**Kick-off: mini sumo robot for a rental fleet**

A firm that rents robots to schools, clubs and contest evenings wants its own mini sumo robot: autonomous, on wheels, with a wedge in front, pushing its opponent out of the ring. Beginners will drive it into walls, lift it by a wheel and return it without comment. We plan 300 a year.

**Contest rules**
- Fits a 100 x 100 mm square, height free; at most 500 g.
- The ring is 770 mm across, black, with a 25 mm white border. The robot must turn back at the border by itself.
- It takes the contest's four-pin start module, 2.54 mm pitch. A missing module or a broken wire must leave the drives off.

**Performance**
- At least 0.35 m/s on the open ring.
- Push a 500 g opponent that has ridden up on the wedge, with as much grip as the class allows.
- Notice an opponent 250 mm away, ahead and to both sides.
- 20 minutes of running on a charge.

**Hard use**
- 100 N head-on at the wedge's edge and 50 N on the front above it, without lasting damage.
- 100 N outward pull on a wheel.
- Drives stalled against a wall must survive.
- Indoor use only.

**Fits the firm's stock**
- Two-cell 7.4 V, 450 mAh packs with 20 A protection boards, 58 x 17 x 13 mm and 28 g, with XT30 and three-pole balance plugs. Staff swap them between bouts without tools, in under a minute.
- Schools program over their own micro-USB cables.
- A motor is changed in under 30 minutes with hand tools and a soldering iron.

**Money and shop**
Works cost should stay under €220. We are a small machining and electronics shop. The tooling budget, €3,000, pays for one simple mould. One person assembles each robot at a bench.

**Design reasoning**

**Grip comes from weight**

The tyres can push no harder than their grip. With robot and opponent at the class limit and all that weight on two wheels, a friction of 1 gives 1.0 kg x 9.81 = 9.8 N, or 4.9 N a wheel. Motors beyond that only spin the tyres, so the robot should weigh almost 500 g, carried low.

That settles the body's material. In steel it comes to about 285 g and the robot to about 490 g. The same shape in aluminium would weigh 285 x 2.70 / 7.85 = 98 g, and the robot would lose 38% of its weight and grip. Tungsten ballast could restore it, but not comfortably within €220. A folded sheet body is cheap, but needs ballast, sensor brackets and motor mounts, each with a joint that knocks can loosen. I choose one block of mild steel S235, milled, with the seats cut into it and pockets underneath to trim the mass. At 300 a year no casting tool is needed.

**Two wheels and a blade on the floor**

Four driven wheels would need two more motors, or belts, and a second axle where the sensors and pack must lie. Two wheels at the rear and the blade's edge in front make a stable stance, and the blade stays down on the ring.

From the front come blade, sensors, pack and motors. The blade's edge is at y = 0 and the axle at 85.5 mm, so a 26.5 mm wheel ends at 98.75 mm. Blade and front plate are 99 mm wide.

**Fitting two motors into 100 mm**

The bought gearmotor is 47 mm long over shaft and tags. Tail to tail with 2 mm between the tags, two take 96 mm. With solid 22 mm wheels outside the gearheads the robot would be 2 x (39 + 22) + 2 = 124 mm wide. Staggered motors would need a second channel, and pack and sensors have that length. So the hubs are hollow: each gearhead reaches 13.5 mm into its wheel. Its plain bush then lies under the middle of the tread, which saves an outer bearing.

Each wheel needs at most 4.9 N x 13.25 mm = 0.065 N m; at 6 V the motor is rated at 0.12 and stalls at 0.38, and the pack's 7.4 V gives about a quarter more. At 300 rpm the robot runs 5 x π x 26.5 = 416 mm/s.

**Holding the motors against pulls and knocks**

Both cans drop into one channel, 12.1 mm wide for their 12 mm flats. The flats are 9 mm high, so a stall at 6 V puts 380 / 9 = 42 N on the walls. Separate brackets would take width that isn't there. One aluminium plate covers both cans instead, drawn down by four M3 screws from below. A 2 mm rubber pad under each can presses it up against the plate.

A hook at each end of the plate reaches into the hub and drops 0.9 mm over the can's shoulder. At 100 N its 5 x 1.3 mm section sees 15 MPa of tension and at most 110 MPa of bending, against about 276 MPa yield for 6061-T6. A printed PETG wall, 1 mm thick, parts the motor tags.

**Wheels**

The hub is turned aluminium with an M4 set screw on the shaft's flat. The tyre is silicone moulded onto it, and this takes the one mould: €3,000 over the first year's 300 robots is €10 each. The other mechanical pieces made here are milled, turned, cut from sheet or printed.

**A blade that survives a head-on meeting**

The blade is 0.5 mm hard 301 strip at 22°, ground underneath so that the bevel lies flat on the ring. A thick milled edge on the body would be soft and could not be replaced. The blade is bonded to the ramp and backs onto a 0.44 mm shoulder. Of 100 N, 93 N runs up the blade into that shoulder, 2.4 MPa over 89 mm, so the bond is not sheared. Ground to 22°, the edge can cut fingers, so it is stoned round until it passes the sharp-edge test for toys. Whether it still gets under an opponent is to be tested.

Above it a 1 mm aluminium plate at 52° guards the three front sensors. Two spring pins and a bond hold it.

**Seeing opponent and border**

Five bought infrared sensors reach 300 to 600 mm: one ahead, two 30° outward, two sideways through notches in the body. Two small boards under the ramp's corners watch the floor. Their elements sit 18 mm behind the edge, so at the border the edge still has 25 - 18 = 7 mm to the rim. Braking from 0.42 m/s at a friction of 1 takes at least 9 mm, and from the 0.58 m/s of a full pack's 8.4 V 17 mm, so the edge may pass the rim by 17 - 7 = 10 mm or more; the tyres, 85.5 mm behind it, are then still well inside.

**Pack, controller and wires**

A pack on top would be easy to reach, but high and exposed. It stands on edge in a well through the body, taped to a steel hatch that three magnets hold with about 15 N each. A fingernail in the pocket ahead of the hatch draws it off. A foam holder parks the plugs.

The controller is 80 x 30 mm, on two screws and 13 mm spacers in front and two 2 mm rubber pads on the motor plate behind. Its motor bridges use 12 A transistors, against 4 A for each stalled motor and 7 A for a moment in a reversal. They have no current limit of their own, so the processor cuts the drives after half a second over 2.5 A, behind a 15 A fuse. The bridges are fed only while the kill line is high, and a resistor holds it low. Only the start module can raise it; the processor has no link to it.

Seven sensors with three wires each, four motor leads and two supply leads make 27 soldered wires. Plugs would cost height. Loops in the wires let the board be lifted about 25 mm for repair.

**Building and repairing it**

Pins, line sensors and magnets go into the bare body, then pads, divider, motors and plate. Wheels, opponent sensors and controller follow, then front plate and blade, and last the loaded hatch.

To change a motor, slacken the set screws through the holes in the tyres, draw off both wheels and undo the four screws from below. The controller's rear edge has no screws, so it can be eased up about 1 mm while the plate slides out to the rear. The motor then lifts out and its leads are unsoldered.

**Check against the brief**

- 100 x 100 mm: met, 99 x 98.75 mm. A bent blade or front plate can use up the 1 mm.
- 500 g: not shown. The estimate of 490 g leaves only 10 g in hand for scatter and the start module. Weigh every robot; if the first is over, the pockets underneath must go deeper.
- Border: to be tested on a full pack. If the edge catches on the rim, the processor must cap the speed: from 0.35 m/s braking takes 6 mm at best.
- Start module, drives off without it: to be tested with a cut wire. It plugs into J11, whose four pins at 2.54 mm pitch the board's layout has yet to show. A practice button that let the processor raise the kill line would run the drives without a module, so there is none, and practice takes a module too.
- 0.35 m/s: met, 0.42 m/s at the motor's rated 6 V.
- Pushing 500 g: to be tested. The motors have the torque, 0.065 of 0.12 N m, but the blade's edge carries part of the weight, which costs grip and adds drag.
- Seeing at 250 mm: met by the sensors' 300 mm, though with little in hand ahead, where the sensor stands 35 mm behind the edge and needs 285 mm. Dark opponents are to be tested; if they are missed, the front sensor needs a longer reach.
- 20 minutes: to be tested. At an estimated 1 A with tyres slipping, 80% of the pack lasts 0.36 Ah / 1 A = 22 minutes.
- 100 N on the blade: to be tested. Blade and shoulder hold by the sums, but the thin edge can nick.
- 50 N on the front: to be tested. A blow spread over the strip above the windows gives about 140 MPa, which holds, but the plate's free top edge and corners are unproven.
- 100 N on a wheel: to be tested. The hook holds by the sum, but the set screw's grip and the gearhead's hold on shaft and can are unproven.
- Stall: missed as soon as a school's own program leaves out the processor's cut-off: two stalled motors draw 2 x 4 = 8 A, too little for the 15 A fuse. Each bridge needs a resettable fuse that carries a reversal's 7 A for a moment, but trips at 4 A before the winding burns. How long the winding stands 4 A, and from that the fuse's rating, has to be worked out. With the cut-off, a stall is to be tested.
- Indoor use: met. Body and board are open to dust.
- Firm's packs: met, 58 mm long in a well of 72.4 mm and 4.9 mm below the controller, once each has its loop tape and insulating film. The firm has still to be asked whether it will tape them. Swap in a minute: to be tested.
- Micro-USB: met. The standard allows plugs 8.5 mm thick. On 13 mm spacers and 2 mm pads the board's top lies 3.55 mm above the motor plate and the socket's middle about 1.2 mm higher, so there is room for 2 x 4.75 = 9.5 mm.
- Motor in 30 minutes: to be tested.
- One mould: met in number; its price is not costed.
- One person at a bench: to be shown by a first build.
- €220: not costed, which must be done before release. The mild steel body, the gearhead's bush as wheel bearing and the single mould serve it.

Two trade-offs remain: a worn blade must be prised off its bond, and a failed sensor means soldering.

**Open points**

Not yet in the model that follows:
- Resettable fuses: these hold up its release.

design.py (build123d, millimetres) builds the pieces and their assembly, and ends with product, the parts list, where each made piece names the folder of its shop programs. Its other words: bodies: what moves as one, the first standing still; joins: how the copies of a body hold; joints: a tree, each at 0 in the pose drawn; rolls: how it runs on the floor; cables: drawn only; order: each copy with the way it comes from, and how far; show: about six seconds of the product at work; along: threaded on before the wire is fixed; in_place: wound, tied or threaded where it sits; carries: the load of its use; yearly: how many are made in a year; spec: the ratings, loads, sizes and flows of such a product; drives: what moves each axis. Part 1 of 2:

FILE: design.py
"""Mini sumo robot: a one-piece steel body, two gearmotors, a blade, seven sensors and a controller.

x runs across the robot, y from the blade's edge to the rear, z up from the floor. The robot's left side is +x.
"""
from math import cos, radians, sin, tan

from build123d import *


SIDES = (1, -1)
WIDTH = 99

# Wheel
WHEEL_D, WHEEL_W, TREAD_W, TREAD_R = 26.5, 22, 19, 0.5
AXLE_Y, AXLE_Z = 85.5, WHEEL_D / 2
WHEEL_X = 26.5  # the hub's inner face
FLANGE_D, INNER_FLANGE_W, HUB_CHAMFER = 23.5, 2, 0.3
TREAD_END = INNER_FLANGE_W + TREAD_W
RIM_D, KEY_D, KEY_W, KEY_Z = 21, 20, 2, (7, 11)  # the rim under the tyre and two grooves that key it
CUP_D, CUP_DEPTH = 18, 14  # the hollow that takes the gearhead
MOUTH_D, MOUTH_DEPTH = 19.4, 5.5  # it is wider where it runs round the motor plate's hook
BORE_D = 3
FACE_HOLE_D, FACE_HOLE_DEPTH, FACE_HOLE_CIRCLE, FACE_HOLES = 3, 2.5, 12.8, 6
SET_SCREW_D, SET_SCREW_L, SET_SCREW_Z, KEY_HOLE_D = 4, 8, 17, 4.2  # reached through a hole in the tyre
SET_DRILL_D, SET_TAP_PAST, SET_DRILL_PAST = 3.3, 0.1, 1.2  # tap and drill run past the axis
WHEEL_TURN = -13  # of the set screw, from the rearward level

# Gearmotor, 47 long over shaft and tags
CAN_D, CAN_FLATS, CAN_L = 15, 12, 25
GEARHEAD_H, GEARHEAD_L = 13, 10.5
SHAFT_L, SHAFT_PLAY, SHAFT_FLAT, FLAT_START, JOURNAL_L = 8, 0.03, 1, 1.2, 3
TAG_L, TAG_W, TAG_T, TAG_PITCH = 3.5, 2.5, 0.3, 10
GEARHEAD_X = WHEEL_X + CUP_DEPTH - 0.5
CAN_FRONT_X = GEARHEAD_X - GEARHEAD_L
CAN_END_X = CAN_FRONT_X - CAN_L
END_PLAY = 0.2  # at each end of the can, to the body's rib and to the motor plate's hook

# Blade; places on it are across and up from the edge
BLADE_L, BLADE_T, BLADE_ANGLE = 21.5, 0.5, 22
OPENING_Y, OPENING_W, OPENING_R = 10.2, 4.8, 1.8
ROUND_HOLE_X, ROUND_HOLE_D = -41.5, 5
T_SLOT_X, T_SLOT_W, T_SLOT_L, T_SLOT_R, T_STEM_L = -30, 6, 10, 2.2, 7.5
MID_SLOT_L, MID_LOBE_D, MID_SLOT_R = 10, 5.8, 1.2
END_SLOT_X, END_SLOT_L = 29, 7
BLADE = Plane((0, 0, 0), (1, 0, 0), (0, -sin(radians(BLADE_ANGLE)), cos(radians(BLADE_ANGLE)))).offset(-BLADE_T)

# Front plate; places on it are across and up from its foot
PLATE_H, PLATE_T, PLATE_ANGLE, PLATE_FOOT = 27, 1, 52, (22.6, 7.4)
HORN_H, HORN_L = 1.8, 9
WINDOW_W, WINDOW_H, WINDOW_Y, WINDOW_PITCH, WINDOW_LEAN = 18, 7.5, 12, 36.7, 2.4
PLATE_HOLE_D, PIN_AT, CORNER_HOLE_AT = 2.2, (15.8, 18.7), (46.7, 21.7)
PIN_D, PIN_L, PIN_WALL, PIN_DEPTH = 2, 4, 0.4, 3.3  # ISO 8752 spring pins, 2.3 across before they go in
FRONT = Plane((0, *PLATE_FOOT), (1, 0, 0), (0, -sin(radians(PLATE_ANGLE)), cos(radians(PLATE_ANGLE))))

# Opponent sensors; each is placed by the middle of its face's lower edge, and looks along its own -y
SENSOR_W, SENSOR_DEPTH, SENSOR_H = 17, 12, 11.5
LENS_D, LENS_PITCH, LENS_Z = 4.5, 8.5, 6.5
LEAD_Z = 5  # where the three leads leave the back
SEAT_PLAY, SEAT_Z, DECK_Z = 0.1, 11, 13.5
FRONT_SENSOR_Y, DIAGONAL_AT, DIAGONAL_ANGLE = 35, (30, 39.3), 30
SIDE_SENSOR_AT = (48.5, 60.3)
FRONT_SEATS = [Pos(0, FRONT_SENSOR_Y), *(Pos(s * DIAGONAL_AT[0], DIAGONAL_AT[1]) * Rot(0, 0, s * DIAGONAL_ANGLE) for s in SIDES)]
SIDE_SEATS = [Pos(s * SIDE_SENSOR_AT[0], SIDE_SENSOR_AT[1]) * Rot(0, 0, s * 90) for s in SIDES]

# Body, outside
BODY_W, BODY_BOTTOM, BODY_TOP = 98, 2, 24.5
RAMP_W, NOSE_Y, RIDGE_Z = 89, 7, 8
CHEEK_Y, ARCH_Y, EAR_X, CHEEK_X = 21.5, 71, 44.5, 40.3
NOTCH_FRONT, NOTCH_REAR = (SIDE_SENSOR_AT[1] + s * (SENSOR_W / 2 + SEAT_PLAY) for s in (-1, 1))
TAIL_W, TAIL_Y, TAIL_TOP = 2 * (WHEEL_X - 1), 94, 18
CORNER_R, SMALL_R, OUTER_R = 3.2, 2.2, 1.5  # inside corners of the 6 and 4 mm cutters; outside corners
RUN_OUT = 7  # how far an open pocket reaches past the metal

# Body, inside
CHEEK_TIP, CHEEK_KNEE_Y = (47, 28.5), 40  # the cheeks thin out along the diagonal beams
PIER_W, PIER_Y = 5, 39.5
WELL_Y, WELL_KNEE_X, WELL_X = 43, 19, 36.2  # the well for pack and wires goes right through
BAY_Z, BAY_X, BAY_FRONT, BAY_REAR = 10, 31.5, 26.5, 58  # the bay for the pack's plugs lies under the front sensors and opens into the well
BOSS_X, BOSS_Y, BOSS_R = 6, 33, 3  # left standing in it for the front magnet
BED_PLAY = 0.2  # under the cans, which their pads hold up
CHANNEL_W, CHANNEL_Z, HEEL_Z = CAN_FLATS + 0.1, AXLE_Z - CAN_D / 2 - BED_PLAY, AXLE_Z + CAN_D / 2
RIB_W, RIB_Z = 2 * (CAN_END_X - END_PLAY), CHANNEL_Z + 1.2
# Pockets underneath bring the robot under its class limit of 500 g
POCKET_WALL = 1.8
CHIN_Z, CHIN_FRONT = 5.2, 17.5
FLANK_Z, FLANK_X, FLANK_FRONT, FLANK_REAR = 11.5, 39.6, 40, 53
DRILL_POINT, LEAD_IN = 140, 0.35
# thread, core drill, tapped depth, drilled depth
BOARD_TAP, LINE_TAP = (2.5, 2.05, 7.2, 8.4), (2, 1.6, 3.7, 4.5)

# Battery hatch: a steel tray for pack and plugs, flush with the underside and keyed by its seat. Three magnets hold it, with about 15 N each
# in their steel seats; a fingernail in the chin pocket draws its front edge down
HATCH_T, HATCH_X, HATCH_Y, HATCH_PLAY = 1, 46.5, 22, 0.3
HATCH_TOP = BODY_BOTTOM + HATCH_T
MAGNET_D, MAGNET_H, MAGNET_PLAY = 6, 3, 0.1
MAGNETS = [(0, 27), *((s * 41.5, 63.3) for s in SIDES)]

# Motor plate
CLAMP_T, CLAMP_REAR_Y, CLAMP_R = 3.8, 88, 1
STEP_X, STEP_L, STEP_DEPTH = 17, 1.5, 1  # the rear edge stands out in the middle and steps in toward each wheel
VENT_X, VENT_Y, VENT_D, SMALL_VENT_D, VENT_PITCH = 12.4, 82.2, 6, 3.5, 6
LEAD_NOTCH_Y = 77  # a notch for the motor leads
CLAMP_TOP = HEEL_Z + CLAMP_T
# Its screws come from below, so that a motor is changed with the controller in place
CLAMP_SCREWS = [(s * x, 74.2) for x in (9.5, 20) for s in SIDES]
CLAMP_SCREW_D, CLAMP_CORE_D, CLAMP_HOLE_D, CLAMP_SCREW_L, CLAMP_SEAT_Z = 3, 2.5, 3.4, 8, 16.2
# A hook at each end reaches into the hub and over the can's shoulder; it bears 250 N outward
HOOK_W, HOOK_T, HOOK_R, LIP_L, LIP_H = 2 * (CLAMP_REAR_Y - AXLE_Y), 1.3, 0.5, 1.5, 0.9
LIP_X = CAN_FRONT_X + END_PLAY
# The plate lies solid on the body. A rubber pad in each bed presses the can up against it with about 55 N, so that the wheel's load
# and the can's heat pass from metal to metal
MOTOR_PAD_L, MOTOR_PAD_W, MOTOR_PAD_T, MOTOR_PAD_R, MOTOR_PAD_SQUEEZE, MOTOR_PAD_PLAY = 16, 7, 2, 3, 0.25, 0.5
MOTOR_PAD_X, MOTOR_PAD_Z = (CAN_END_X + TAIL_W / 2) / 2, AXLE_Z - CAN_D / 2 - MOTOR_PAD_T * (1 - MOTOR_PAD_SQUEEZE)
# An insulating wall on the rib parts the two motors' tags
DIVIDER_T, DIVIDER_L, DIVIDER_H, DIVIDER_FOOT_W, DIVIDER_FOOT_T = 1, CHANNEL_W - 0.5, 13.6, RIB_W - 0.6, 0.8

# Controller; places on it are from its middle
BOARD_L, BOARD_W, BOARD_T, BOARD_R, BOARD_Y = 80, 30, 1.6, 2, 61.5
BOARD_NOTCH_L, BOARD_NOTCH_DEPTH, BOARD_NOTCH_Y, BOARD_NOTCH_R = 13, 2, -1, 1  # in its left end
BOARD_HOLE_D, BOARD_HOLE_X, BOARD_HOLE_Y = 2.7, 37, 12
BOARD_HOLES = [(BOARD_HOLE_X, -BOARD_HOLE_Y), (-BOARD_HOLE_X, -BOARD_HOLE_Y), (BOARD_HOLE_X, BOARD_HOLE_Y)]
BOARD_SCREWS = [(x, BOARD_Y + y) for x, y in BOARD_HOLES[:2]]
SPACER_D, SPACER_L = 4, 13  # high enough for a thick micro-USB plug to pass over the motor plate
BOARD_SCREW_D, BOARD_SCREW_PITCH, BOARD_SCREW_L, WAFER_D, WAFER_H = BOARD_TAP[0], 0.45, 20, 5, 1  # low, flat heads
BOARD_Z = DECK_Z + SPACER_L
BOARD_TOP = BOARD_Z + BOARD_T
PAD_L, PAD_W, PAD_T, PAD_AT = 19, 6, 2, (15.5, 73)  # insulating pads under its rear edge

# The power switch, the tactic switch and the converter's coil, along the controller's rear edge
SWITCH_AT, SWITCH_L, SWITCH_W, SWITCH_H, SWITCH_PITCH = (-5.3, 72.3), 9, 3.6, 3.3, 2.5
COVER_T, COVER_SKIRT, KNOB_W, KNOB_H, KNOB_TRAVEL, KNOB_PLAY = 0.3, 2.2, 1.5, 1.8, 2, 0.1
TACTIC_AT, TACTIC_L, TACTIC_W, TACTIC_H, TACTIC_PITCH, TACTIC_WAYS = (-34, 71.4), 9.2, 6.7, 3.3, 2.54, 3
SLIDER_W, SLIDER_H, SLIDER_TRAVEL, SLIDER_SUNK = 1.3, 1.4, 1.8, 0.8
SLIDERS = [(TACTIC_AT[0] + (k - 1) * TACTIC_PITCH, TACTIC_AT[1] + SLIDER_TRAVEL / 2) for k in range(TACTIC_WAYS)]
LEG_W, LEG_T, LEG_H, FOOT_L = 0.6, 0.2, 1.5, 1
COIL_AT, COIL_W, COIL_H, COIL_CORNER, DRUM_D, DRUM_GAP, DRUM_FLANGE = (-16, 71), 10.2, 3.8, 1.6, 8, 0.5, 0.8
TERMINAL_W, TERMINAL_H = 3, 1.6

# Where the wires are soldered to the controller
# Every sensor has the same three leads in the same order along its own x. Their pads are not mirrored from side to side.
SENSOR_LEADS = {"+5V": -1, "GND": 0, "OUT": 1}
PAD_PITCH, PAD_ROW_Y, LINE_PADS_X, DIAGONAL_PADS_X, SIDE_PADS_X = 2, BOARD_Y - BOARD_HOLE_Y, 7, 14, 31.7
FRONT_PADS = {lead: (k * PAD_PITCH, PAD_ROW_Y) for lead, k in SENSOR_LEADS.items()}
LINE_PADS, DIAGONAL_PADS = ({s: {lead: (s * middle + x, y) for lead, (x, y) in FRONT_PADS.items()} for s in SIDES} for middle in (LINE_PADS_X, DIAGONAL_PADS_X))
SIDE_PADS = {s: {lead: (s * SIDE_PADS_X, SIDE_SENSOR_AT[1] + s * k * PAD_PITCH) for lead, k in SENSOR_LEADS.items()} for s in SIDES}
MOTOR_PADS = [(29.6, 55.8), (29.6, 58.6)]  # on the +x side
SUPPLY_PADS = [(31, 67.9), (31, 65.1)]  # plus, minus
SIGNAL_WIRE, POWER_WIRE = 0.8, 1.2  # 0.08 and 0.38 mm2 of copper in thin-wall FEP
# Each lead has a loop, so that the controller is soldered and mended 25 mm above its place
RISE_Y, LOOP_Y, LOOP_W, LOOP_TOP, SIDE_LOOP_Z, MOTOR_LOOP_Z = 52.3, 62.5, 4.8, 25.3, 8.3, 11.5

# Line sensors; their parts face the floor. The element lies 18 mm behind the blade's edge, inside the ring's 25 mm border
LINE_W, LINE_L, LINE_T = 8.6, 22, 1
LINE_AT, LINE_SEAT_Z, LINE_PLAY, LINE_SLOT_L = (38, 26.6), 4.8, 0.4, 8.4
LINE_R = SMALL_R - LINE_PLAY  # the board's corners follow those of its recess
LINE_HOLE_D, LINE_ELEMENT_Y, LINE_PAD_Y, LINE_PAD_PITCH, LINE_SCREW_L = 2.2, -8.6, 9.5, 2.4, 4
LINE_PLACES = {s: Pos(s * LINE_AT[0], LINE_AT[1], LINE_SEAT_Z) * Rot(0, 180, 0) for s in SIDES}
LINE_BOARD_PADS = {lead: (k * LINE_PAD_PITCH, LINE_PAD_Y) for lead, k in SENSOR_LEADS.items()}

# Battery and its plugs
PACK_L, PACK_W, PACK_H, PACK_R, PACK_EDGE_R = 58, 13, 17, 2.5, 1
TAPE_T, FILM_T, PACK_PLAY = 1.5, 0.1, 1.1  # the hook-and-loop tape, closed
PACK_Y, PACK_Z = NOTCH_REAR - PACK_PLAY - PACK_W / 2, HATCH_TOP + TAPE_T
PACK_TOP = PACK_Z + PACK_H
PLUG_W, PLUG_H, PLUG_PITCH, PLUG_L, PLUG_NOSE_L, SOCKET_L, CUP_L = 10.2, 5.2, 5, 4.4, 5.8, 11.5, 2.2  # XT30U
PLUG_AT = ((PLUG_L - SOCKET_L) / 2, 46, HATCH_TOP + PLUG_H / 2)
BALANCE_W, BALANCE_T, BALANCE_L, BALANCE_PITCH = 9.8, 4.1, 7.7, 2.5  # JST XH
BALANCE_AT = (-19.5, 33.8, HATCH_TOP + BALANCE_T / 2)
# The plugs park in a foam holder on the hatch, and lift out of it on their loose leads
HOLDER_T, HOLDER_WEB, HOLDER_GRIP, HOLDER_R, HOLDER_WINDOW_L = 3, 2.2, 0.3, 0.5, 30


def both_sides(corners):
    """A face from the corners (x, y, radius) of its +x half, front to rear."""
    corners = [*corners, *((-x, y, r) for x, y, r in reversed(corners))]
    face = Face(Wire.make_polygon([(x, y) for x, y, _ in corners]))
    for x, y, r in corners:
        if r:
            face = face.fillet_2d(r, [face.vertices().sort_by_distance((x, y, 0))[0]])
    return face


def blind_hole(d, depth, point=DRILL_POINT):
    """The section of a drilled hole that ends in the drill's point."""
    return [(d / 2, -depth), (0, -depth - d / 2 / tan(radians(point / 2)))]


def turned(profile):
    """A solid about z from a section (radius, z)."""
    return Solid.revolve(Face(Wire.make_polygon([(r, 0, z) for r, z in profile])), 360, Axis.Z)


def tapped_hole(thread, core, tapped, drilled):
    return turned([(0, 0), (thread / 2, 0), (thread / 2, -tapped), (core / 2, -tapped), *blind_hole(core, drilled)])


def on_slope(plane, z):
    """The y at which a sloping plane reaches a height."""
    return plane.origin.Y + (z - plane.origin.Z) * plane.y_dir.Y / plane.y_dir.Z


def body_outline():
    return both_sides([(RAMP_W / 2, NOSE_Y, OUTER_R), (RAMP_W / 2, CHEEK_Y, CORNER_R), (BODY_W / 2, CHEEK_Y, 0), (BODY_W / 2, ARCH_Y, OUTER_R),
                       (TAIL_W / 2, ARCH_Y, CORNER_R), (TAIL_W / 2, TAIL_Y, OUTER_R)])


def body_side():
    """The side view: the ramp with the blade's shoulder, a ridge, and the slope with the front plate's seat."""
    shoulder = BLADE.from_local_coords((0, BLADE_L))
    return [(TAIL_Y, BODY_BOTTOM), (TAIL_Y, BODY_TOP), (on_slope(FRONT, BODY_TOP), BODY_TOP), PLATE_FOOT,
            (PLATE_FOOT[0] - (RIDGE_Z - PLATE_FOOT[1]) * tan(radians(PLATE_ANGLE)), RIDGE_Z),
            (shoulder.Y - (RIDGE_Z - shoulder.Z) * tan(radians(BLADE_ANGLE)), RIDGE_Z), (shoulder.Y, shoulder.Z),
            (on_slope(BLADE, BODY_BOTTOM), BODY_BOTTOM)]


def deck_plan():
    """The sensors' floor: open to the front and through both notches, with two piers left for the front plate."""
    front, out = CHEEK_Y - RUN_OUT, BODY_W / 2 + RUN_OUT
    floor = both_sides([(CHEEK_TIP[0], front, 0), (*CHEEK_TIP, CORNER_R), (CHEEK_X, CHEEK_KNEE_Y, CORNER_R), (CHEEK_X, NOTCH_FRONT, OUTER_R),
                        (out, NOTCH_FRONT, 0), (out, NOTCH_REAR, 0)])
    with BuildSketch() as plan:
        add(floor)
        with Locations(*((s * PIN_AT[0], front) for s in SIDES)):
            SlotOverall(2 * (PIER_Y - front), PIER_W, rotation=90, mode=Mode.SUBTRACT)
    return plan.sketch


def seat_plan():
    """A front sensor's seat, open to the well, with its front corners relieved."""
    inset = (SMALL_R - 0.1) * cos(radians(45))
    with BuildSketch() as plan:
        with Locations((0, -SEAT_PLAY)):
            Rectangle(SENSOR_W + 2 * SEAT_PLAY, SENSOR_DEPTH + SMALL_R, align=(Align.CENTER, Align.MIN))
        with Locations(*((s * (SENSOR_W / 2 + SEAT_PLAY - inset), inset - SEAT_PLAY) for s in SIDES)):
            Circle(SMALL_R)
    return plan.sketch


def well_side(x):
    """The y of the well's slanted wall."""
    return WELL_Y + (x - WELL_KNEE_X) * tan(radians(DIAGONAL_ANGLE))


def well_plan():
    return both_sides([(WELL_KNEE_X, WELL_Y, CORNER_R), (WELL_X, well_side(WELL_X), CORNER_R), (WELL_X, NOTCH_REAR, CORNER_R)])


def bay_plan(front):
    return both_sides([(BOSS_X, BOSS_Y, BOSS_R), (BOSS_X, front, CORNER_R), (BAY_X, front, CORNER_R), (BAY_X, BAY_REAR, CORNER_R)])


def hatch_seat():
    return both_sides([(BAY_X, HATCH_Y, CORNER_R), (BAY_X, well_side(BAY_X), OUTER_R), (HATCH_X, well_side(HATCH_X), CORNER_R), (HATCH_X, NOTCH_REAR, CORNER_R)])


def pocket_pair(x0, x1, y0, y1):
    """A pocket with round corners, and its mirror image."""
    with BuildSketch() as plan:
        with Locations(*((s * (x0 + x1) / 2, (y0 + y1) / 2) for s in SIDES)):
            RectangleRounded(x1 - x0, y1 - y0, CORNER_R)
    return plan.sketch


def lower_pockets():
    """As (roof, plan): the chin under the ramp, the plugs' bay, under the cheeks, and for the heads of the clamp's screws."""
    return [(CHIN_Z, bay_plan(CHIN_FRONT)), (BAY_Z, bay_plan(BAY_FRONT)),
            (FLANK_Z, pocket_pair(FLANK_X, BODY_W / 2 - POCKET_WALL, FLANK_FRONT, FLANK_REAR)),
            (CLAMP_SEAT_Z, pocket_pair(RIB_W / 2 + POCKET_WALL, TAIL_W / 2 - POCKET_WALL, NOTCH_REAR + POCKET_WALL, AXLE_Y - CHANNEL_W / 2 - POCKET_WALL))]


def across(half_width, front, rear):
    return both_sides([(half_width, front, 0), (half_width, rear, 0)])


def rear_steps():
    """The steps behind the well, as (floor, plan): the motor plate's seat and the channel's rear wall."""
    half, rear = TAIL_W / 2 + RUN_OUT, TAIL_Y + RUN_OUT
    return [(HEEL_Z, across(EAR_X, NOTCH_REAR - RUN_OUT, rear)), (TAIL_TOP, across(half, AXLE_Y, rear))]


def channel_plan():
    """The motor channel down to its rib, and the slot by which the leads reach it."""
    half, front = TAIL_W / 2 + RUN_OUT, AXLE_Y - CHANNEL_W / 2
    return both_sides([(RIB_W / 2, NOTCH_REAR - RUN_OUT, 0), (RIB_W / 2, front, OUTER_R), (half, front, 0), (half, front + CHANNEL_W, 0)])


def motor_beds():
    return pocket_pair(RIB_W / 2, TAIL_W / 2 + RUN_OUT, AXLE_Y - CHANNEL_W / 2, AXLE_Y + CHANNEL_W / 2)


def motor_pad_pockets():
    half_l, half_w = MOTOR_PAD_L / 2 + MOTOR_PAD_PLAY, MOTOR_PAD_W / 2 + MOTOR_PAD_PLAY
    return pocket_pair(MOTOR_PAD_X - half_l, MOTOR_PAD_X + half_l, AXLE_Y - half_w, AXLE_Y + half_w)


def line_recesses():
    with BuildSketch() as plan:
        with Locations(*((s * LINE_AT[0], LINE_AT[1]) for s in SIDES)):
            RectangleRounded(LINE_W + 2 * LINE_PLAY, LINE_L + 2 * LINE_PLAY, SMALL_R)
    return plan.sketch


def line_wire_slots():
    with BuildSketch() as plan:
        with Locations(*((s * LINE_AT[0], LINE_AT[1] + LINE_L / 2 + LINE_PLAY - SMALL_R) for s in SIDES)):
            SlotOverall(LINE_SLOT_L, 2 * SMALL_R)
    return plan.sketch


def lead_ins():
    """The rims that guide a part in, as (height, plan): the front sensors' seats and both walls of the motor channel."""
    return [*((DECK_Z, seat * seat_plan()) for seat in FRONT_SEATS), (HEEL_Z, channel_plan()), (TAIL_TOP, channel_plan())]


def lies_on(edge, plan):
    box = edge.bounding_box()
    return box.size.Z < 1e-4 and abs(box.min.Z - plan.center().Z) < 1e-4 and all(plan.wire().distance_to(edge @ t) < 1e-4 for t in (0, 0.5, 1))


def make_body():
    from_above = [(DECK_Z, deck_plan()), *((SEAT_Z, seat * seat_plan()) for seat in FRONT_SEATS), (BODY_BOTTOM, well_plan()),
                  *rear_steps(), (RIB_Z, channel_plan()), (CHANNEL_Z, motor_beds()), (MOTOR_PAD_Z, motor_pad_pockets())]
    from_below = [*lower_pockets(), (HATCH_TOP, hatch_seat()), (LINE_SEAT_Z, line_recesses()), (DECK_Z, line_wire_slots())]
    outline = body_outline()
    pin_hole = turned([(0, 0), (PIN_D / 2 + LEAD_IN, 0), (PIN_D / 2, -LEAD_IN), *blind_hole(PIN_D, PIN_DEPTH)])
    seat_r, seat_z = (MAGNET_D + MAGNET_PLAY) / 2, -MAGNET_H - MAGNET_PLAY
    magnet_seat = turned([(0, 0), (seat_r + LEAD_IN, 0), (seat_r, -LEAD_IN), (seat_r, seat_z), (0, seat_z)])
    with BuildPart() as body:
        with BuildSketch(Plane.YZ):
            Polygon(*body_side(), align=None)
        extrude(amount=BODY_W / 2, both=True)
        extrude(outline, BODY_TOP, dir=(0, 0, 1), mode=Mode.INTERSECT)
        for floor, plan in from_above:
            extrude(Pos(0, 0, floor) * plan, BODY_TOP, dir=(0, 0, 1), mode=Mode.SUBTRACT)
        for roof, plan in from_below:
            extrude(plan, roof, dir=(0, 0, 1), mode=Mode.SUBTRACT)
        chamfer([edge for floor, plan in lead_ins() for edge in body.edges() if lies_on(edge, Pos(0, 0, floor) * plan)], LEAD_IN)
        with Locations(*((x, y, HEEL_Z) for x, y in CLAMP_SCREWS)):
            Hole(CLAMP_HOLE_D / 2)
        with Locations(*(Pos(x, y, HATCH_TOP) * Rot(0, 180, 0) for x, y in MAGNETS)):
            add(magnet_seat, mode=Mode.SUBTRACT)
        with Locations(*((x, y, DECK_Z) for x, y in BOARD_SCREWS)):
            add(tapped_hole(*BOARD_TAP), mode=Mode.SUBTRACT)
        with Locations(*LINE_PLACES.values()):
            add(tapped_hole(*LINE_TAP), mode=Mode.SUBTRACT)
        with Locations(*(FRONT.location * Pos(s * PIN_AT[0], PIN_AT[1]) for s in SIDES)):
            add(pin_hole, mode=Mode.SUBTRACT)
    return body.part


def blade_plan():
    with BuildSketch() as plan:
        Rectangle(WIDTH, BLADE_L, align=(Align.CENTER, Align.MIN))
        with Locations((ROUND_HOLE_X, OPENING_Y)):
            Circle(ROUND_HOLE_D / 2, mode=Mode.SUBTRACT)
        with Locations((T_SLOT_X, OPENING_Y)):
            RectangleRounded(T_SLOT_W, T_SLOT_L, T_SLOT_R, mode=Mode.SUBTRACT)
            RectangleRounded(T_STEM_L, OPENING_W, OPENING_R, align=(Align.MIN, Align.CENTER), mode=Mode.SUBTRACT)
        with Locations((0, OPENING_Y)):
            RectangleRounded(MID_SLOT_L, OPENING_W, MID_SLOT_R, mode=Mode.SUBTRACT)
            Circle(MID_LOBE_D / 2, mode=Mode.SUBTRACT)
        with Locations((END_SLOT_X, OPENING_Y)):
            RectangleRounded(END_SLOT_L, OPENING_W, OPENING_R, mode=Mode.SUBTRACT)
    return plan.sketch


def make_blade():
    plan = blade_plan()
    with BuildPart() as blade:
        extrude(plan, BLADE_T)
        # The bevel is ground on the underside and lies flat on the ring. The edge is then stoned round, which is left off.
        with BuildSketch(Plane.YZ):
            Polygon((0, 0), (BLADE_T / tan(radians(BLADE_ANGLE)), 0), (0, BLADE_T), align=None)
        extrude(amount=WIDTH / 2, both=True, mode=Mode.SUBTRACT)
    return blade.part


def front_plate_plan():
    outline = both_sides([(WIDTH / 2, 0, 0), (WIDTH / 2, PLATE_H + HORN_H, 0), (WIDTH / 2 - HORN_L, PLATE_H, 10)])
    with BuildSketch() as plan:
        add(outline)
        for s in (-1, 0, 1):
            lean = s * WINDOW_LEAN / 2
            with Locations((s * WINDOW_PITCH, WINDOW_Y)):
                Polygon(*((u * WINDOW_W / 2 - v * lean, v * WINDOW_H / 2) for u, v in ((-1, -1), (1, -1), (1, 1), (-1, 1))), align=None, mode=Mode.SUBTRACT)
        with Locations(*((s * x, y) for x, y in (PIN_AT, CORNER_HOLE_AT) for s in SIDES)):
            Circle(PLATE_HOLE_D / 2, mode=Mode.SUBTRACT)
    return plan.sketch


def make_front_plate():
    plan = front_plate_plan()
    with BuildPart() as plate:
        extrude(plan, PLATE_T)
    return plate.part


def motor_plate_plan():
    hook_front, hook_end = CLAMP_REAR_Y - HOOK_W, LIP_X + LIP_L
    outline = both_sides([(TAIL_W / 2, NOTCH_REAR, CLAMP_R), (TAIL_W / 2, hook_front, SMALL_R), (hook_end, hook_front, HOOK_R), (hook_end, CLAMP_REAR_Y, HOOK_R),
                          (STEP_X + STEP_L, CLAMP_REAR_Y, SMALL_R), (STEP_X, CLAMP_REAR_Y + STEP_DEPTH, OUTER_R)])
    with BuildSketch() as plan:
        add(outline)
        with Locations((0, NOTCH_REAR)):
            SlotOverall(2 * (LEAD_NOTCH_Y - NOTCH_REAR), RIB_W, rotation=90, mode=Mode.SUBTRACT)
    return plan.sketch


def between_lips():
    return across(LIP_X, NOTCH_REAR - RUN_OUT, CLAMP_REAR_Y + RUN_OUT)


def over_hooks():
    return pocket_pair(TAIL_W / 2, LIP_X + RUN_OUT, NOTCH_REAR - RUN_OUT, CLAMP_REAR_Y + RUN_OUT)


def make_motor_plate():
    plan, underside, steps = motor_plate_plan(), between_lips(), over_hooks()
    with BuildPart() as plate:
        extrude(Pos(0, 0, -LIP_H) * plan, LIP_H + CLAMP_T, dir=(0, 0, 1))
        extrude(underside, LIP_H, dir=(0, 0, -1), mode=Mode.SUBTRACT)
        extrude(Pos(0, 0, HOOK_T) * steps, CLAMP_T, dir=(0, 0, 1), mode=Mode.SUBTRACT)
        with Locations(*((s * VENT_X, VENT_Y, CLAMP_T) for s in SIDES)):
            Hole(VENT_D / 2)
            with GridLocations(2 * VENT_PITCH, 0, 2, 1):
                Hole(SMALL_VENT_D / 2)
        with Locations(*((x, y, CLAMP_T) for x, y in CLAMP_SCREWS)):
            Hole(CLAMP_SCREW_D / 2)  # tapped M3
    return plate.part


def make_tag_divider():
    with BuildPart() as divider:
        with BuildSketch():
            RectangleRounded(DIVIDER_FOOT_W, DIVIDER_L, 1)
        extrude(amount=DIVIDER_FOOT_T)
        with BuildSketch():
            Rectangle(DIVIDER_T, DIVIDER_L)
        extrude(amount=DIVIDER_H)
    return divider.part


def hatch_plan():
    seat = hatch_seat()
    with BuildSketch() as plan:
        add(seat)
        offset(amount=-HATCH_PLAY)
    return plan.sketch


def make_hatch():
    plan = hatch_plan()
    with BuildPart() as hatch:
        extrude(plan, HATCH_T, dir=(0, 0, 1))
    return hatch.part


def plug_holder_plan():
    """A window for the mated XT30 pair and a fork for the balance plug, each a little narrower than its plug."""
    window_w, fork_w = PLUG_W - 2 * HOLDER_GRIP, BALANCE_W - 2 * HOLDER_GRIP
    left, right, rear = BALANCE_AT[0], HOLDER_WINDOW_L / 2 + HOLDER_WEB, PLUG_AT[1] + window_w / 2 + HOLDER_WEB
    fork_l, front = BALANCE_L + HOLDER_GRIP, BALANCE_AT[1] - fork_w / 2 - HOLDER_WEB
    with BuildSketch() as plan:
        with Locations((left, rear)):
            Rectangle(right - left, window_w + 2 * HOLDER_WEB, align=(Align.MIN, Align.MAX))
            Rectangle(fork_l + HOLDER_WEB, rear - front, align=(Align.MIN, Align.MAX))
        with Locations((0, PLUG_AT[1])):
            Rectangle(HOLDER_WINDOW_L, window_w, mode=Mode.SUBTRACT)
        with Locations(BALANCE_AT[:2]):
            Rectangle(2 * fork_l, fork_w, mode=Mode.SUBTRACT)
        fillet(plan.vertices(), HOLDER_R)
    return plan.sketch


def make_plug_holder():
    plan = plug_holder_plan()
    with BuildPart() as holder:
        extrude(plan, HOLDER_T, dir=(0, 0, 1))
    return holder.part


def rim_section():
    """The face that hub and tyre share, from the inner flange to the outer."""
    grooves = [corner for z in KEY_Z for corner in ((RIM_D / 2, z), (KEY_D / 2, z), (KEY_D / 2, z + KEY_W), (RIM_D / 2, z + KEY_W))]
    return [(RIM_D / 2, INNER_FLANGE_W), *grooves, (RIM_D / 2, TREAD_END)]


def make_hub():
    flange, mouth, cup, bore, c = FLANGE_D / 2, MOUTH_D / 2, CUP_D / 2, BORE_D / 2, HUB_CHAMFER
    with BuildPart() as hub:
        with BuildSketch(Plane.XZ):
            Polygon((mouth + c, 0), (flange - c, 0), (flange, c), (flange, INNER_FLANGE_W), *rim_section(), (flange, TREAD_END), (flange, WHEEL_W - c),
                    (flange - c, WHEEL_W), (bore + c, WHEEL_W), (bore, WHEEL_W - c), (bore, CUP_DEPTH + c), (bore + c, CUP_DEPTH), (cup, CUP_DEPTH),
                    (cup, MOUTH_DEPTH), (mouth, MOUTH_DEPTH), (mouth, c), align=None)
        revolve(axis=Axis.Z)
        with Locations((0, 0, WHEEL_W)), PolarLocations(FACE_HOLE_CIRCLE / 2, FACE_HOLES, 180 / FACE_HOLES):
            add(turned([(0, 0), (FACE_HOLE_D / 2, 0), *blind_hole(FACE_HOLE_D, FACE_HOLE_DEPTH)]), mode=Mode.SUBTRACT)
        with Locations(Pos(RIM_D / 2, 0, SET_SCREW_Z) * Rot(0, 90, 0)):
            add(tapped_hole(SET_SCREW_D, SET_DRILL_D, RIM_D / 2 + SET_TAP_PAST, RIM_D / 2 + SET_DRILL_PAST), mode=Mode.SUBTRACT)
    return hub.part


def make_tyre():
    with BuildPart() as tyre:
        with BuildSketch(Plane.XZ) as section:
            Polygon((WHEEL_D / 2, INNER_FLANGE_W), (WHEEL_D / 2, TREAD_END), *reversed(rim_section()), align=None)
            fillet(section.vertices().group_by(Axis.X)[-1], TREAD_R)
        revolve(axis=Axis.Z)
        with BuildSketch(Plane.YZ):
            with Locations((0, SET_SCREW_Z)):
                Circle(KEY_HOLE_D / 2)
        extrude(amount=WHEEL_D, mode=Mode.SUBTRACT)
    return tyre.part


def make_controller():
    with BuildPart() as board:
        with BuildSketch() as plan:
            RectangleRounded(BOARD_L, BOARD_W, BOARD_R)
            with Locations((BOARD_L / 2, BOARD_NOTCH_Y)):
                Rectangle(2 * BOARD_NOTCH_DEPTH, BOARD_NOTCH_L, mode=Mode.SUBTRACT)
            fillet(plan.vertices().filter_by(lambda v: abs(v.X - BOARD_L / 2 + BOARD_NOTCH_DEPTH) < 0.01 and abs(v.Y) < BOARD_HOLE_Y), BOARD_NOTCH_R)
            with Locations(*BOARD_HOLES):
                Circle(BOARD_HOLE_D / 2, mode=Mode.SUBTRACT)
        extrude(amount=BOARD_T)
    return board.part


def make_line_sensor():
    with BuildPart() as board:
        with BuildSketch():
            RectangleRounded(LINE_W, LINE_L, LINE_R)
            Circle(LINE_HOLE_D / 2, mode=Mode.SUBTRACT)
        extrude(amount=LINE_T)
    return board.part


def pad_plan(length, width, radius=1):
    return both_sides([(length / 2, -width / 2, radius), (length / 2, width / 2, radius)])


def make_board_pad():
    plan = pad_plan(PAD_L, PAD_W)
    with BuildPart() as pad:
        extrude(plan, PAD_T, dir=(0, 0, 1))
    return pad.part


def make_motor_pad():
    plan = pad_plan(MOTOR_PAD_L, MOTOR_PAD_W, MOTOR_PAD_R)
    with BuildPart() as pad:
        extrude(plan, MOTOR_PAD_T, dir=(0, 0, 1))
    return pad.part


# Bought parts. The gearmotor's three parts have their origin in the gearhead's face.

def make_motor():
    end = -GEARHEAD_L - CAN_L
    with BuildPart() as motor:
        with BuildSketch(Plane.XY.offset(end)):
            Circle(CAN_D / 2)
            Rectangle(CAN_FLATS, CAN_D, mode=Mode.INTERSECT)
        extrude(amount=CAN_L)
        with Locations((0, 0, end)):
            Cylinder(2.5, 1.2, align=(Align.CENTER, Align.CENTER, Align.MAX))
        with BuildSketch(Plane.XZ) as tag:
            with Locations((0, end)):
                Rectangle(TAG_W, TAG_L, align=(Align.CENTER, Align.MAX))
            chamfer(tag.vertices().group_by(Axis.Y)[0], 0.6)
            with Locations((0, end - TAG_L + 1.1)):
                Circle(0.5, mode=Mode.SUBTRACT)
        for s in SIDES:
            extrude(Pos(0, s * TAG_PITCH / 2) * tag.sketch, TAG_T / 2, both=True)
    return motor.part


def make_gearhead():
    with BuildPart() as gearhead:
        with BuildSketch():
            RectangleRounded(CAN_FLATS, GEARHEAD_H, 1)
        extrude(amount=-GEARHEAD_L)
        Hole(BORE_D / 2 + 0.01, JOURNAL_L)  # the plain bush that carries the wheel
        with GridLocations(9, 0, 2, 1):
            Hole(1, 2)
        with Locations((4, 4.5), (-4, -4.5)):
            Hole(1.1, 0.5)
    return gearhead.part


def make_motor_shaft():
    with BuildPart() as shaft:
        with Locations((0, 0, -JOURNAL_L)):
            Cylinder((BORE_D - SHAFT_PLAY) / 2, JOURNAL_L + SHAFT_L, align=(Align.CENTER, Align.CENTER, Align.MIN))
        chamfer(shaft.edges().sort_by(Axis.Z)[-1], 0.3)
        with Locations((SHAFT_FLAT, 0, FLAT_START)):
            Box(BORE_D, BORE_D, SHAFT_L, align=(Align.MIN, Align.CENTER, Align.MIN), mode=Mode.SUBTRACT)
    return shaft.part


def make_opponent_sensor():
    lens = turned([(0, 0), (LENS_D / 2 + 0.3, 0), (LENS_D / 2, -0.3), (LENS_D / 2, -1.6), (0, -1.6)]) - Pos(0, 0, -2.8) * Sphere(LENS_D / 2 + 0.1)
    with BuildPart() as sensor:
        Box(SENSOR_W, SENSOR_DEPTH, SENSOR_H, align=(Align.CENTER, Align.MIN, Align.MIN))
        fillet(sensor.edges().filter_by(Axis.Z), 0.5)
        with Locations(Pos(0, 0, LENS_Z) * Rot(90, 0, 0)), GridLocations(LENS_PITCH, 0, 2, 1):
            add(lens, mode=Mode.SUBTRACT)
    return sensor.part


def make_battery():
    with BuildPart() as pack:
        with BuildSketch():
            RectangleRounded(PACK_L, PACK_W, PACK_R)
        extrude(amount=PACK_H)
        fillet(pack.edges().filter_by(Plane.XY), PACK_EDGE_R)
    return pack.part


def make_tape():
    """Hook-and-loop tape, closed: the hooks stick on the hatch, the loops on the pack, and the two peel apart by hand."""
    with BuildPart() as tape:
        with BuildSketch():
            RectangleRounded(PACK_L, PACK_W, PACK_R)
        extrude(amount=TAPE_T)
    return tape.part


def make_insulating_film():
    """Tape over the pack's top and down both sides, which keeps it off the steel."""
    with BuildPart() as film:
        with BuildSketch(Plane.YZ):
            RectangleRounded(PACK_W + 2 * FILM_T, 2 * (PACK_H + FILM_T), PACK_EDGE_R + FILM_T)
            RectangleRounded(PACK_W, 2 * PACK_H, PACK_EDGE_R, mode=Mode.SUBTRACT)
            split(bisect_by=Plane.XZ, keep=Keep.BOTTOM)
        extrude(amount=PACK_L / 2 - PACK_EDGE_R, both=True)
    return film.part


def plug_section(inset):
    """XT30U: two cut corners key the plug."""
    with BuildSketch(Plane.YZ) as section:
        Rectangle(PLUG_W - 2 * inset, PLUG_H - 2 * inset)
        chamfer(section.vertices().group_by(Axis.X)[0], 1.6 - inset)
    return section.sketch


def make_battery_plug():
    housing, nose = plug_section(0), plug_section(0.6)
    with BuildPart() as plug:
        extrude(housing, -PLUG_L)
        extrude(nose, PLUG_NOSE_L)
        with BuildSketch(Plane.YZ), GridLocations(PLUG_PITCH, 0, 2, 1):
            Circle(1)
        extrude(amount=-PLUG_L - CUP_L)
    return plug.part


def make_supply_socket():
    housing, mouth = plug_section(0), plug_section(0.61)
    with BuildPart() as socket:
        with BuildSketch(Plane.YZ), GridLocations(PLUG_PITCH, 0, 2, 1):
            Circle(1)
        extrude(amount=SOCKET_L + CUP_L)
        extrude(housing, SOCKET_L)
        extrude(mouth, PLUG_NOSE_L, mode=Mode.SUBTRACT)
    return socket.part


def make_balance_plug():
    """JST XH, three poles; the wires enter at x = 0."""
    with BuildPart() as plug:
        Box(BALANCE_L, BALANCE_W, BALANCE_T, align=(Align.MIN, Align.CENTER, Align.CENTER))
        with Locations((BALANCE_L, 0, 0)), GridLocations(0, BALANCE_PITCH, 1, 3):
            Box(4, 1, 1, align=(Align.MAX, Align.CENTER, Align.CENTER), mode=Mode.SUBTRACT)
    return plug.part


def make_power_switch():
    """The base, with three terminals folded up each long side."""
    with BuildPart() as base:
        Box(SWITCH_L - 2 * COVER_T, SWITCH_W, SWITCH_H - COVER_T, align=(Align.CENTER, Align.CENTER, Align.MIN))
        with GridLocations(SWITCH_PITCH, SWITCH_W, 3, 2):
            Box(LEG_W, 2 * LEG_T, LEG_H, align=(Align.CENTER, Align.CENTER, Align.MIN))
    return base.part


def make_switch_cover():
    with BuildPart() as cover:
        with BuildSketch(Plane.XZ) as section:
            with Locations((0, SWITCH_H - COVER_SKIRT)):
                Rectangle(SWITCH_L, COVER_SKIRT, align=(Align.CENTER, Align.MIN))
                fillet(section.vertices().group_by(Axis.Y)[-1], COVER_T)
                Rectangle(SWITCH_L - 2 * COVER_T, COVER_SKIRT - COVER_T, align=(Align.CENTER, Align.MIN), mode=Mode.SUBTRACT)
        extrude(amount=SWITCH_W / 2, both=True)
        with Locations((0, 0, SWITCH_H)):
            Box(KNOB_W + KNOB_TRAVEL + KNOB_PLAY, KNOB_W + KNOB_PLAY, 4 * COVER_T, mode=Mode.SUBTRACT)
    return cover.part


def make_switch_knob():
    with BuildPart() as knob:
        Box(KNOB_W, KNOB_W, COVER_T + KNOB_H, align=(Align.CENTER, Align.CENTER, Align.MIN))
        chamfer(knob.edges().group_by(Axis.Z)[-1], 0.15)
    return knob.part


def make_tactic_switch():
    with BuildPart() as switch:
        Box(TACTIC_L, TACTIC_W, TACTIC_H, align=(Align.CENTER, Align.CENTER, Align.MIN))
        chamfer(switch.edges().group_by(Axis.Z)[-1], 0.2)
        with GridLocations(TACTIC_PITCH, TACTIC_W, TACTIC_WAYS, 2):
            Box(LEG_W, 2 * LEG_T, LEG_H, align=(Align.CENTER, Align.CENTER, Align.MIN))
            Box(LEG_W, 2 * FOOT_L, LEG_T, align=(Align.CENTER, Align.CENTER, Align.MIN))
        with BuildSketch(Plane.XY.offset(TACTIC_H)), GridLocations(TACTIC_PITCH, 0, TACTIC_WAYS, 1):
            Rectangle(SLIDER_W + KNOB_PLAY, SLIDER_W + SLIDER_TRAVEL + KNOB_PLAY)
        extrude(amount=-SLIDER_SUNK, mode=Mode.SUBTRACT)
    return switch.part


def make_tactic_slider():
    with BuildPart() as slider:
        Box(SLIDER_W, SLIDER_W, SLIDER_H, align=(Align.CENTER, Align.CENTER, Align.MIN))
    return slider.part


def make_coil():
    """A ferrite drum in its square shield, with a terminal on each side."""
    with BuildPart() as coil:
        with BuildSketch() as shield:
            Rectangle(COIL_W, COIL_W)
            chamfer(shield.vertices(), COIL_CORNER)
            fillet(shield.vertices(), 1)
        extrude(amount=COIL_H)
        with BuildSketch(Plane.XY.offset(COIL_H)):
            Circle(DRUM_D / 2 + DRUM_GAP)
            Circle(DRUM_D / 2, mode=Mode.SUBTRACT)
        extrude(amount=-DRUM_FLANGE, mode=Mode.SUBTRACT)
        Box(COIL_W + 2 * LEG_T, TERMINAL_W, TERMINAL_H, align=(Align.CENTER, Align.CENTER, Align.MIN))
    return coil.part


def make_magnet():
    with BuildPart() as magnet:
        Cylinder(MAGNET_D / 2, MAGNET_H, align=(Align.CENTER, Align.CENTER, Align.MIN))
        chamfer(magnet.edges().filter_by(GeomType.CIRCLE), 0.2)
    return magnet.part


def make_spacer():
    with BuildPart() as spacer:
        with BuildSketch():
            Circle(SPACER_D / 2)
            Circle(BOARD_HOLE_D / 2, mode=Mode.SUBTRACT)
        extrude(amount=SPACER_L)
    return spacer.part


def make_spring_pin():
    """As it sits in its hole, with the slot all but closed."""
    with BuildPart() as pin:
        Cylinder(PIN_D / 2, PIN_L, align=(Align.CENTER, Align.CENTER, Align.MIN))
        chamfer(pin.edges().filter_by(GeomType.CIRCLE), 0.2)
        Hole(PIN_D / 2 - PIN_WALL)
        Box(PIN_D, 0.1, PIN_L, align=(Align.MIN, Align.CENTER, Align.MIN), mode=Mode.SUBTRACT)
    return pin.part


def shank(d, length):
    return [(0, -length), (0.38 * d, -length), (d / 2, 0.12 * d - length)]


def make_pan_screw(d, length, head_h):
    with BuildPart() as screw:
        with BuildSketch(Plane.XZ) as section:
            Polygon(*shank(d, length), (d / 2, 0), (d, 0), (d, head_h), (0, head_h), align=None)
            fillet(section.vertices().group_by(Axis.Y)[-1].sort_by(Axis.X)[-1], 0.55 * head_h)
        revolve(axis=Axis.Z)
        with Locations(*(Pos(0, 0, head_h) * Rot(0, 0, turn) for turn in (0, 90))):
            Box(1.1 * d, 0.25 * d, 1.2 * head_h, mode=Mode.SUBTRACT)
    return screw.part


def make_board_screw():
    """A wafer head; its cross recess runs on into the shank."""
    d = BOARD_SCREW_D
    with BuildPart() as screw:
        with BuildSketch(Plane.XZ) as section:
            Polygon(*shank(d, BOARD_SCREW_L), (d / 2, 0), (WAFER_D / 2, 0), (WAFER_D / 2, WAFER_H), (0, WAFER_H), align=None)
            fillet(section.vertices().group_by(Axis.Y)[-1].sort_by(Axis.X)[-1], 0.4 * WAFER_H)
        revolve(axis=Axis.Z)
        for plane in (Plane.XZ, Plane.YZ):
            with BuildSketch(plane), Locations((0, WAFER_H)):
                Trapezoid(1.1 * d, 0.5 * d, 50, rotation=180, align=(Align.CENTER, Align.MIN))
            extrude(amount=0.11 * d, both=True, mode=Mode.SUBTRACT)
    return screw.part


def make_socket_screw(profile, key, depth):
    with BuildPart() as screw:
        add(turned(profile))
        with BuildSketch(Plane.XY.offset(max(z for _, z in profile))):
            RegularPolygon(key / 2, 6, major_radius=False)
        extrude(amount=-depth, mode=Mode.SUBTRACT)
    return screw.part


def on_axle(side, x, turn=0):
    return Plane((side * x, AXLE_Y, AXLE_Z), (0, cos(radians(turn)), sin(radians(turn))), (side, 0, 0)).location


def wire(d, colour, corners, side=1):
    """A wire on the chassis through corners, each rounded to a little over three diameters."""
    corners = [Vector(side * x, y, z) for x, y, z in corners]
    ways = [(b - a).normalized() for a, b in zip(corners, corners[1:])]
    points = [(corners[0], ways[0])]
    for corner, before, after in zip(corners[1:], ways, ways[1:]):
        turn = radians(before.get_angle(after))
        radius = 3.1 * d
        reach = radius * tan(turn / 2)
        points += [(corner - before * reach, before), (corner + (after - before).normalized() * radius * (1 / cos(turn / 2) - 1), (before + after).normalized()),
                   (corner + after * reach, after)]
    points.append((corners[-1], ways[-1]))
    return {"d": d, "finish": f"{colour} rubber", "through": [["chassis", [round(v, 2) for v in at], [round(v, 3) for v in way]] for at, way in points]}


def point(place, x, y, z):
    return tuple((place * Pos(x, y, z)).position)

def loop_over_pack(start, pad, side):
    """The corners from the foot of a lead's rise to its pad: back over the pack in one lane, and forward again in a higher one."""
    low, (x, y) = PACK_TOP + FILM_T + SIGNAL_WIRE / 2 + 0.05, pad
    lane = x + side * LOOP_W
    return [start, (lane, RISE_Y, low), (lane, LOOP_Y, low), (x, LOOP_Y, LOOP_TOP), (x, y, BOARD_Z - 3.6 * SIGNAL_WIRE), (x, y, BOARD_Z)]


def sensor_wires():
    """Supply, ground and signal of each sensor, from its own lead or pad to the controller's pad of that name."""
    wires, d = [], SIGNAL_WIRE
    for (lead, k), colour, line_colour in zip(SENSOR_LEADS.items(), ("dark red", "black", "blue"), ("blue", "green", "yellow")):
        back = lambda seat, floor, out: point(seat, k * PAD_PITCH, SENSOR_DEPTH + out, floor + LEAD_Z)
        pad = FRONT_PADS[lead]
        wires.append(wire(d, colour, [back(FRONT_SEATS[0], SEAT_Z, 0), *loop_over_pack((pad[0], RISE_Y, SEAT_Z + LEAD_Z), pad, -1)]))
        for s, diagonal_seat, side_seat in zip(SIDES, FRONT_SEATS[1:], SIDE_SEATS):
            pad = DIAGONAL_PADS[s][lead]
            wires.append(wire(d, colour, [back(diagonal_seat, SEAT_Z, 0), *loop_over_pack(back(diagonal_seat, SEAT_Z, 2.8), pad, s)]))
            # A side sensor's loop hangs beside the pack's end.
            (x, y), bend = SIDE_PADS[s][lead], back(side_seat, DECK_Z, 2.5)
            wires.append(wire(d, colour, [back(side_seat, DECK_Z, 0), bend, (*bend[:2], SIDE_LOOP_Z), (x - s * 1.2, y - 4.7, SIDE_LOOP_Z), (x, y, BOARD_Z - 2), (x, y, BOARD_Z)]))
            # A line sensor's three wires lie as a bundle on the deck, under the beam, and pass between pier and sensor.
            pad, start = LINE_PADS[s][lead], point(LINE_PLACES[s], *LINE_BOARD_PADS[lead], 0)
            z = DECK_Z + (0.55 if k else 1.3)
            beside = [point(diagonal_seat, 0.43 * k - s * (SENSOR_W / 2 + 1.2), along, z) for along in (0.43 * s * k - 2.4, 13)]
            wires.append(wire(d, line_colour, [start, (start[0], start[1] + 0.7 * s * k, z), *beside, *loop_over_pack((pad[0] + s * LOOP_W, RISE_Y, z), pad, s)]))
    return wires


def power_wires():
    """Motor, supply and balance leads. The 85 mm supply leads let the hatch come 55 mm clear of the body while it is still plugged"""
    wires, d = [], POWER_WIRE
    on_pack, on_holder, end = PACK_TOP + FILM_T + d / 2 + 0.05, HATCH_TOP + HOLDER_T + d / 2 + 0.05, -PACK_L / 2
    plug_x, plug_y, plug_z = PLUG_AT
    cup = plug_x + SOCKET_L + CUP_L
    for k, colour in enumerate(("red", "black")):
        apart = k * (d + 0.2)
        # The motor leads pass behind the sensors' loops and hang in the slot before the tags.
        x, y = MOTOR_PADS[k]
        lane, row, tag = 1.7 + apart, LOOP_Y + 2.4 + apart, AXLE_Z + (k - 0.5) * TAG_PITCH + (TAG_T + d) / 2
        drop = row + 7.5
        in_slot = [(lane, drop, MOTOR_LOOP_Z), (lane, drop + 7.5, MOTOR_LOOP_Z), (lane, drop + 7.5, tag + 0.2)] if k else [(lane, drop, tag)]
        for s in SIDES:
            wires.append(wire(d, colour, [(x, y, BOARD_TOP), (x, y, on_pack), (x - 3 + 1.8 * apart, row, on_pack), (lane, row, on_pack), (lane, drop, on_pack),
                                          *in_slot, (lane, AXLE_Y, tag)], s))
        pole = plug_y - (k - 0.5) * PLUG_PITCH
        out_of_window = lambda s: [(s * cup, pole, plug_z), (s * (cup + 1), pole, plug_z), (s * (cup + 3.8), pole, on_holder)]
        wires.append(wire(d, colour, [(end, PACK_Y - 0.6 + apart, on_holder), (end - 3.8 - apart, PACK_Y - 0.6 + apart, on_holder), (end - 3.8 - apart, 55 - apart / 2, on_holder),
                                      (end + 3.2 + 2.9 * k, pole, on_holder), *reversed(out_of_window(-1))]))
        # The supply leads' slack lies folded in the bay.
        x, y = SUPPLY_PADS[k]
        inner, front, outer = 20.4 - apart, BAY_FRONT + 3 - apart, 28 + apart
        wires.append(wire(d, colour, [*out_of_window(1), (inner, pole, on_holder), (inner, front, on_holder), (outer, front, on_holder), (outer, WELL_Y, on_holder),
                                      (outer + 1.9, 54, on_holder), (outer + 1.9, y, on_holder), (x, y, BOARD_Z - 4), (x, y, BOARD_TOP)]))
    for k, colour in enumerate(("red", "white", "black")):
        x, y, z = BALANCE_AT
        apart, pole = k * (SIGNAL_WIRE + 0.2), y + (1 - k) * BALANCE_PITCH
        wires.append(wire(SIGNAL_WIRE, colour, [(end, PACK_Y - 3.1 + apart, z), (end - 2.5 - apart, PACK_Y - 3.1 + apart, z), (end - 2.5 - apart, 54.5, z),
                                                (end + 2 - apart, 48, z), (end + 2 - apart, pole, z), (x, pole, z)]))
    return wires


if __name__ == "__main__":
    hub, tyre, motor, gearhead, shaft = make_hub(), make_tyre(), make_motor(), make_gearhead(), make_motor_shaft()
    sensor, line_sensor, spacer, pin = make_opponent_sensor(), make_line_sensor(), make_spacer(), make_spring_pin()
    board_pad, motor_pad, magnet = make_board_pad(), make_motor_pad(), make_magnet()
    board_screw, line_screw, slider = make_board_screw(), make_pan_screw(2, LINE_SCREW_L, 1.6), make_tactic_slider()
    clamp_screw = make_socket_screw([*shank(3, CLAMP_SCREW_L), (1.5, 0), (2.75, 0), (2.75, 2.7), (2.45, 3), (0, 3)], 2.5, 1.5)
    set_screw = make_socket_screw([*shank(SET_SCREW_D, SET_SCREW_L), (SET_SCREW_D / 2, 0), (0, 0)], 2, 3)
    wheels = [on_axle(s, WHEEL_X, WHEEL_TURN) for s in SIDES]
    assembly = Compound(children=[
        Location() * make_body(),  # Body-1
        BLADE.location * make_blade(),  # Blade-1
        FRONT.location * make_front_plate(),  # Front plate-1
        *[FRONT.location * Pos(s * PIN_AT[0], PIN_AT[1], -PIN_DEPTH) * pin for s in SIDES],  # Spring pin
        *[on_axle(s, GEARHEAD_X) * motor for s in SIDES],  # Motor
        *[on_axle(s, GEARHEAD_X) * gearhead for s in SIDES],  # Gearhead
        *[on_axle(s, GEARHEAD_X, WHEEL_TURN) * shaft for s in SIDES],  # Motor shaft
        Pos(0, 0, HEEL_Z) * make_motor_plate(),  # Motor plate-1
        *[Pos(s * MOTOR_PAD_X, AXLE_Y, MOTOR_PAD_Z) * motor_pad for s in SIDES],  # Motor pad
        Pos(0, AXLE_Y, RIB_Z) * make_tag_divider(),  # Tag divider-1
        *[Pos(x, y, CLAMP_SEAT_Z) * Rot(0, 180, 0) * clamp_screw for x, y in CLAMP_SCREWS],  # Clamp screw
        *[place * hub for place in wheels],  # Hub
        *[place * tyre for place in wheels],  # Tyre
        *[place * Pos(SHAFT_FLAT + SET_SCREW_L, 0, SET_SCREW_Z) * Rot(0, 90, 0) * set_screw for place in wheels],  # Set screw
        *[Pos(0, 0, SEAT_Z) * seat * sensor for seat in FRONT_SEATS],  # Opponent sensor
        *[Pos(0, 0, DECK_Z) * seat * sensor for seat in SIDE_SEATS],  # Opponent sensor
        *[place * line_sensor for place in LINE_PLACES.values()],  # Line sensor
        *[place * Pos(0, 0, LINE_T) * line_screw for place in LINE_PLACES.values()],  # Line sensor screw
        Pos(0, 0, BODY_BOTTOM) * make_hatch(),  # Hatch-1
        *[Pos(x, y, HATCH_TOP) * magnet for x, y in MAGNETS],  # Magnet
        Pos(0, 0, HATCH_TOP) * make_plug_holder(),  # Plug holder-1
        Pos(0, PACK_Y, HATCH_TOP) * make_tape(),  # Hook and loop tape-1
        Pos(0, PACK_Y, PACK_Z) * make_battery(),  # Battery-1
        Pos(0, PACK_Y, PACK_Z) * make_insulating_film(),  # Insulating film-1
        Pos(*PLUG_AT) * make_battery_plug(),  # Battery plug-1
        Pos(*PLUG_AT) * make_supply_socket(),  # Supply socket-1
        Pos(*BALANCE_AT) * make_balance_plug(),  # Balance plug-1
        *[Pos(s * PAD_AT[0], PAD_AT[1], CLAMP_TOP) * board_pad for s in SIDES],  # Board pad
        *[Pos(x, y, DECK_Z) * spacer for x, y in BOARD_SCREWS],  # Spacer
        Pos(0, BOARD_Y, BOARD_Z) * make_controller(),  # Controller-1
        Pos(*SWITCH_AT, BOARD_TOP) * make_power_switch(),  # Power switch-1
        Pos(*SWITCH_AT, BOARD_TOP) * make_switch_cover(),  # Switch cover-1
        Pos(*SWITCH_AT, BOARD_TOP) * Pos(-KNOB_TRAVEL / 2, 0, SWITCH_H - COVER_T) * make_switch_knob(),  # Switch knob-1
        Pos(*TACTIC_AT, BOARD_TOP) * make_tactic_switch(),  # Tactic switch-1
        *[Pos(x, y, BOARD_TOP + TACTIC_H - SLIDER_SUNK) * slider for x, y in SLIDERS],  # Tactic slider
        Pos(*COIL_AT, BOARD_TOP) * make_coil(),  # Coil-1
        *[Pos(x, y, BOARD_TOP) * board_screw for x, y in BOARD_SCREWS],  # Board screw
    ])

GEARMOTOR = "DC gear motor 6 V 300 rpm, 64:1, 3.2 A stalled, 15 x 12 x 47 with 3 mm D shaft"
SLIDE_SWITCH = f"slide switch, 2 poles, 30 V 0.1 A, surface mount, {SWITCH_L} x {SWITCH_W} with its knob on top"
DIP_SWITCH = f"DIP switch, {TACTIC_WAYS} ways at {TACTIC_PITCH}, 24 V 25 mA, surface mount"
MATT_BLACK = "#454548 paint"
UP, DOWN = [0, 0, 1], [0, 0, -1]
OUT_OF_FRONT = list(FRONT.z_dir)
WHEEL_NAMES = {1: "left wheel", 2: "right wheel"}

product = {
    "name": "Mini sumo robot",
    "yearly": 300,
    "pieces": {
        "Body": {"folder": "body", "material": "mild steel S235", "finish": MATT_BLACK},
        "Blade": {"folder": "blade", "material": "stainless spring steel 301", "finish": "stainless steel"},
        "Front plate": {"folder": "front_plate", "material": "aluminium 6061-T6", "finish": MATT_BLACK},
        "Motor plate": {"folder": "motor_plate", "material": "aluminium 6061-T6", "finish": MATT_BLACK},
        "Hatch": {"folder": "hatch", "material": "steel DC01", "finish": MATT_BLACK},
        "Hub": {"folder": "hub", "material": "aluminium 6061-T6", "finish": "aluminium"},
        "Tyre": {"folder": "tyre", "material": "silicone", "finish": "#f4621e rubber"},
        "Controller": {"folder": "controller", "material": "FR4", "finish": "white plastic"},
        "Line sensor": {"folder": "line_sensor", "material": "FR4", "finish": "red plastic"},
        "Board pad": {"folder": "board_pad", "material": "rubber", "finish": "black rubber"},
        "Motor pad": {"folder": "motor_pad", "material": "rubber", "finish": "black rubber"},
        "Plug holder": {"folder": "plug_holder", "material": "foam", "finish": "black rubber"},
        "Tag divider": {"folder": "tag_divider", "material": "PETG", "finish": "black plastic"},
        "Motor": {"bought": GEARMOTOR, "material": "steel", "finish": "zinc steel", "grams": 14},
        "Gearhead": {"bought": GEARMOTOR, "material": "brass", "finish": "brass", "grams": 6.4},
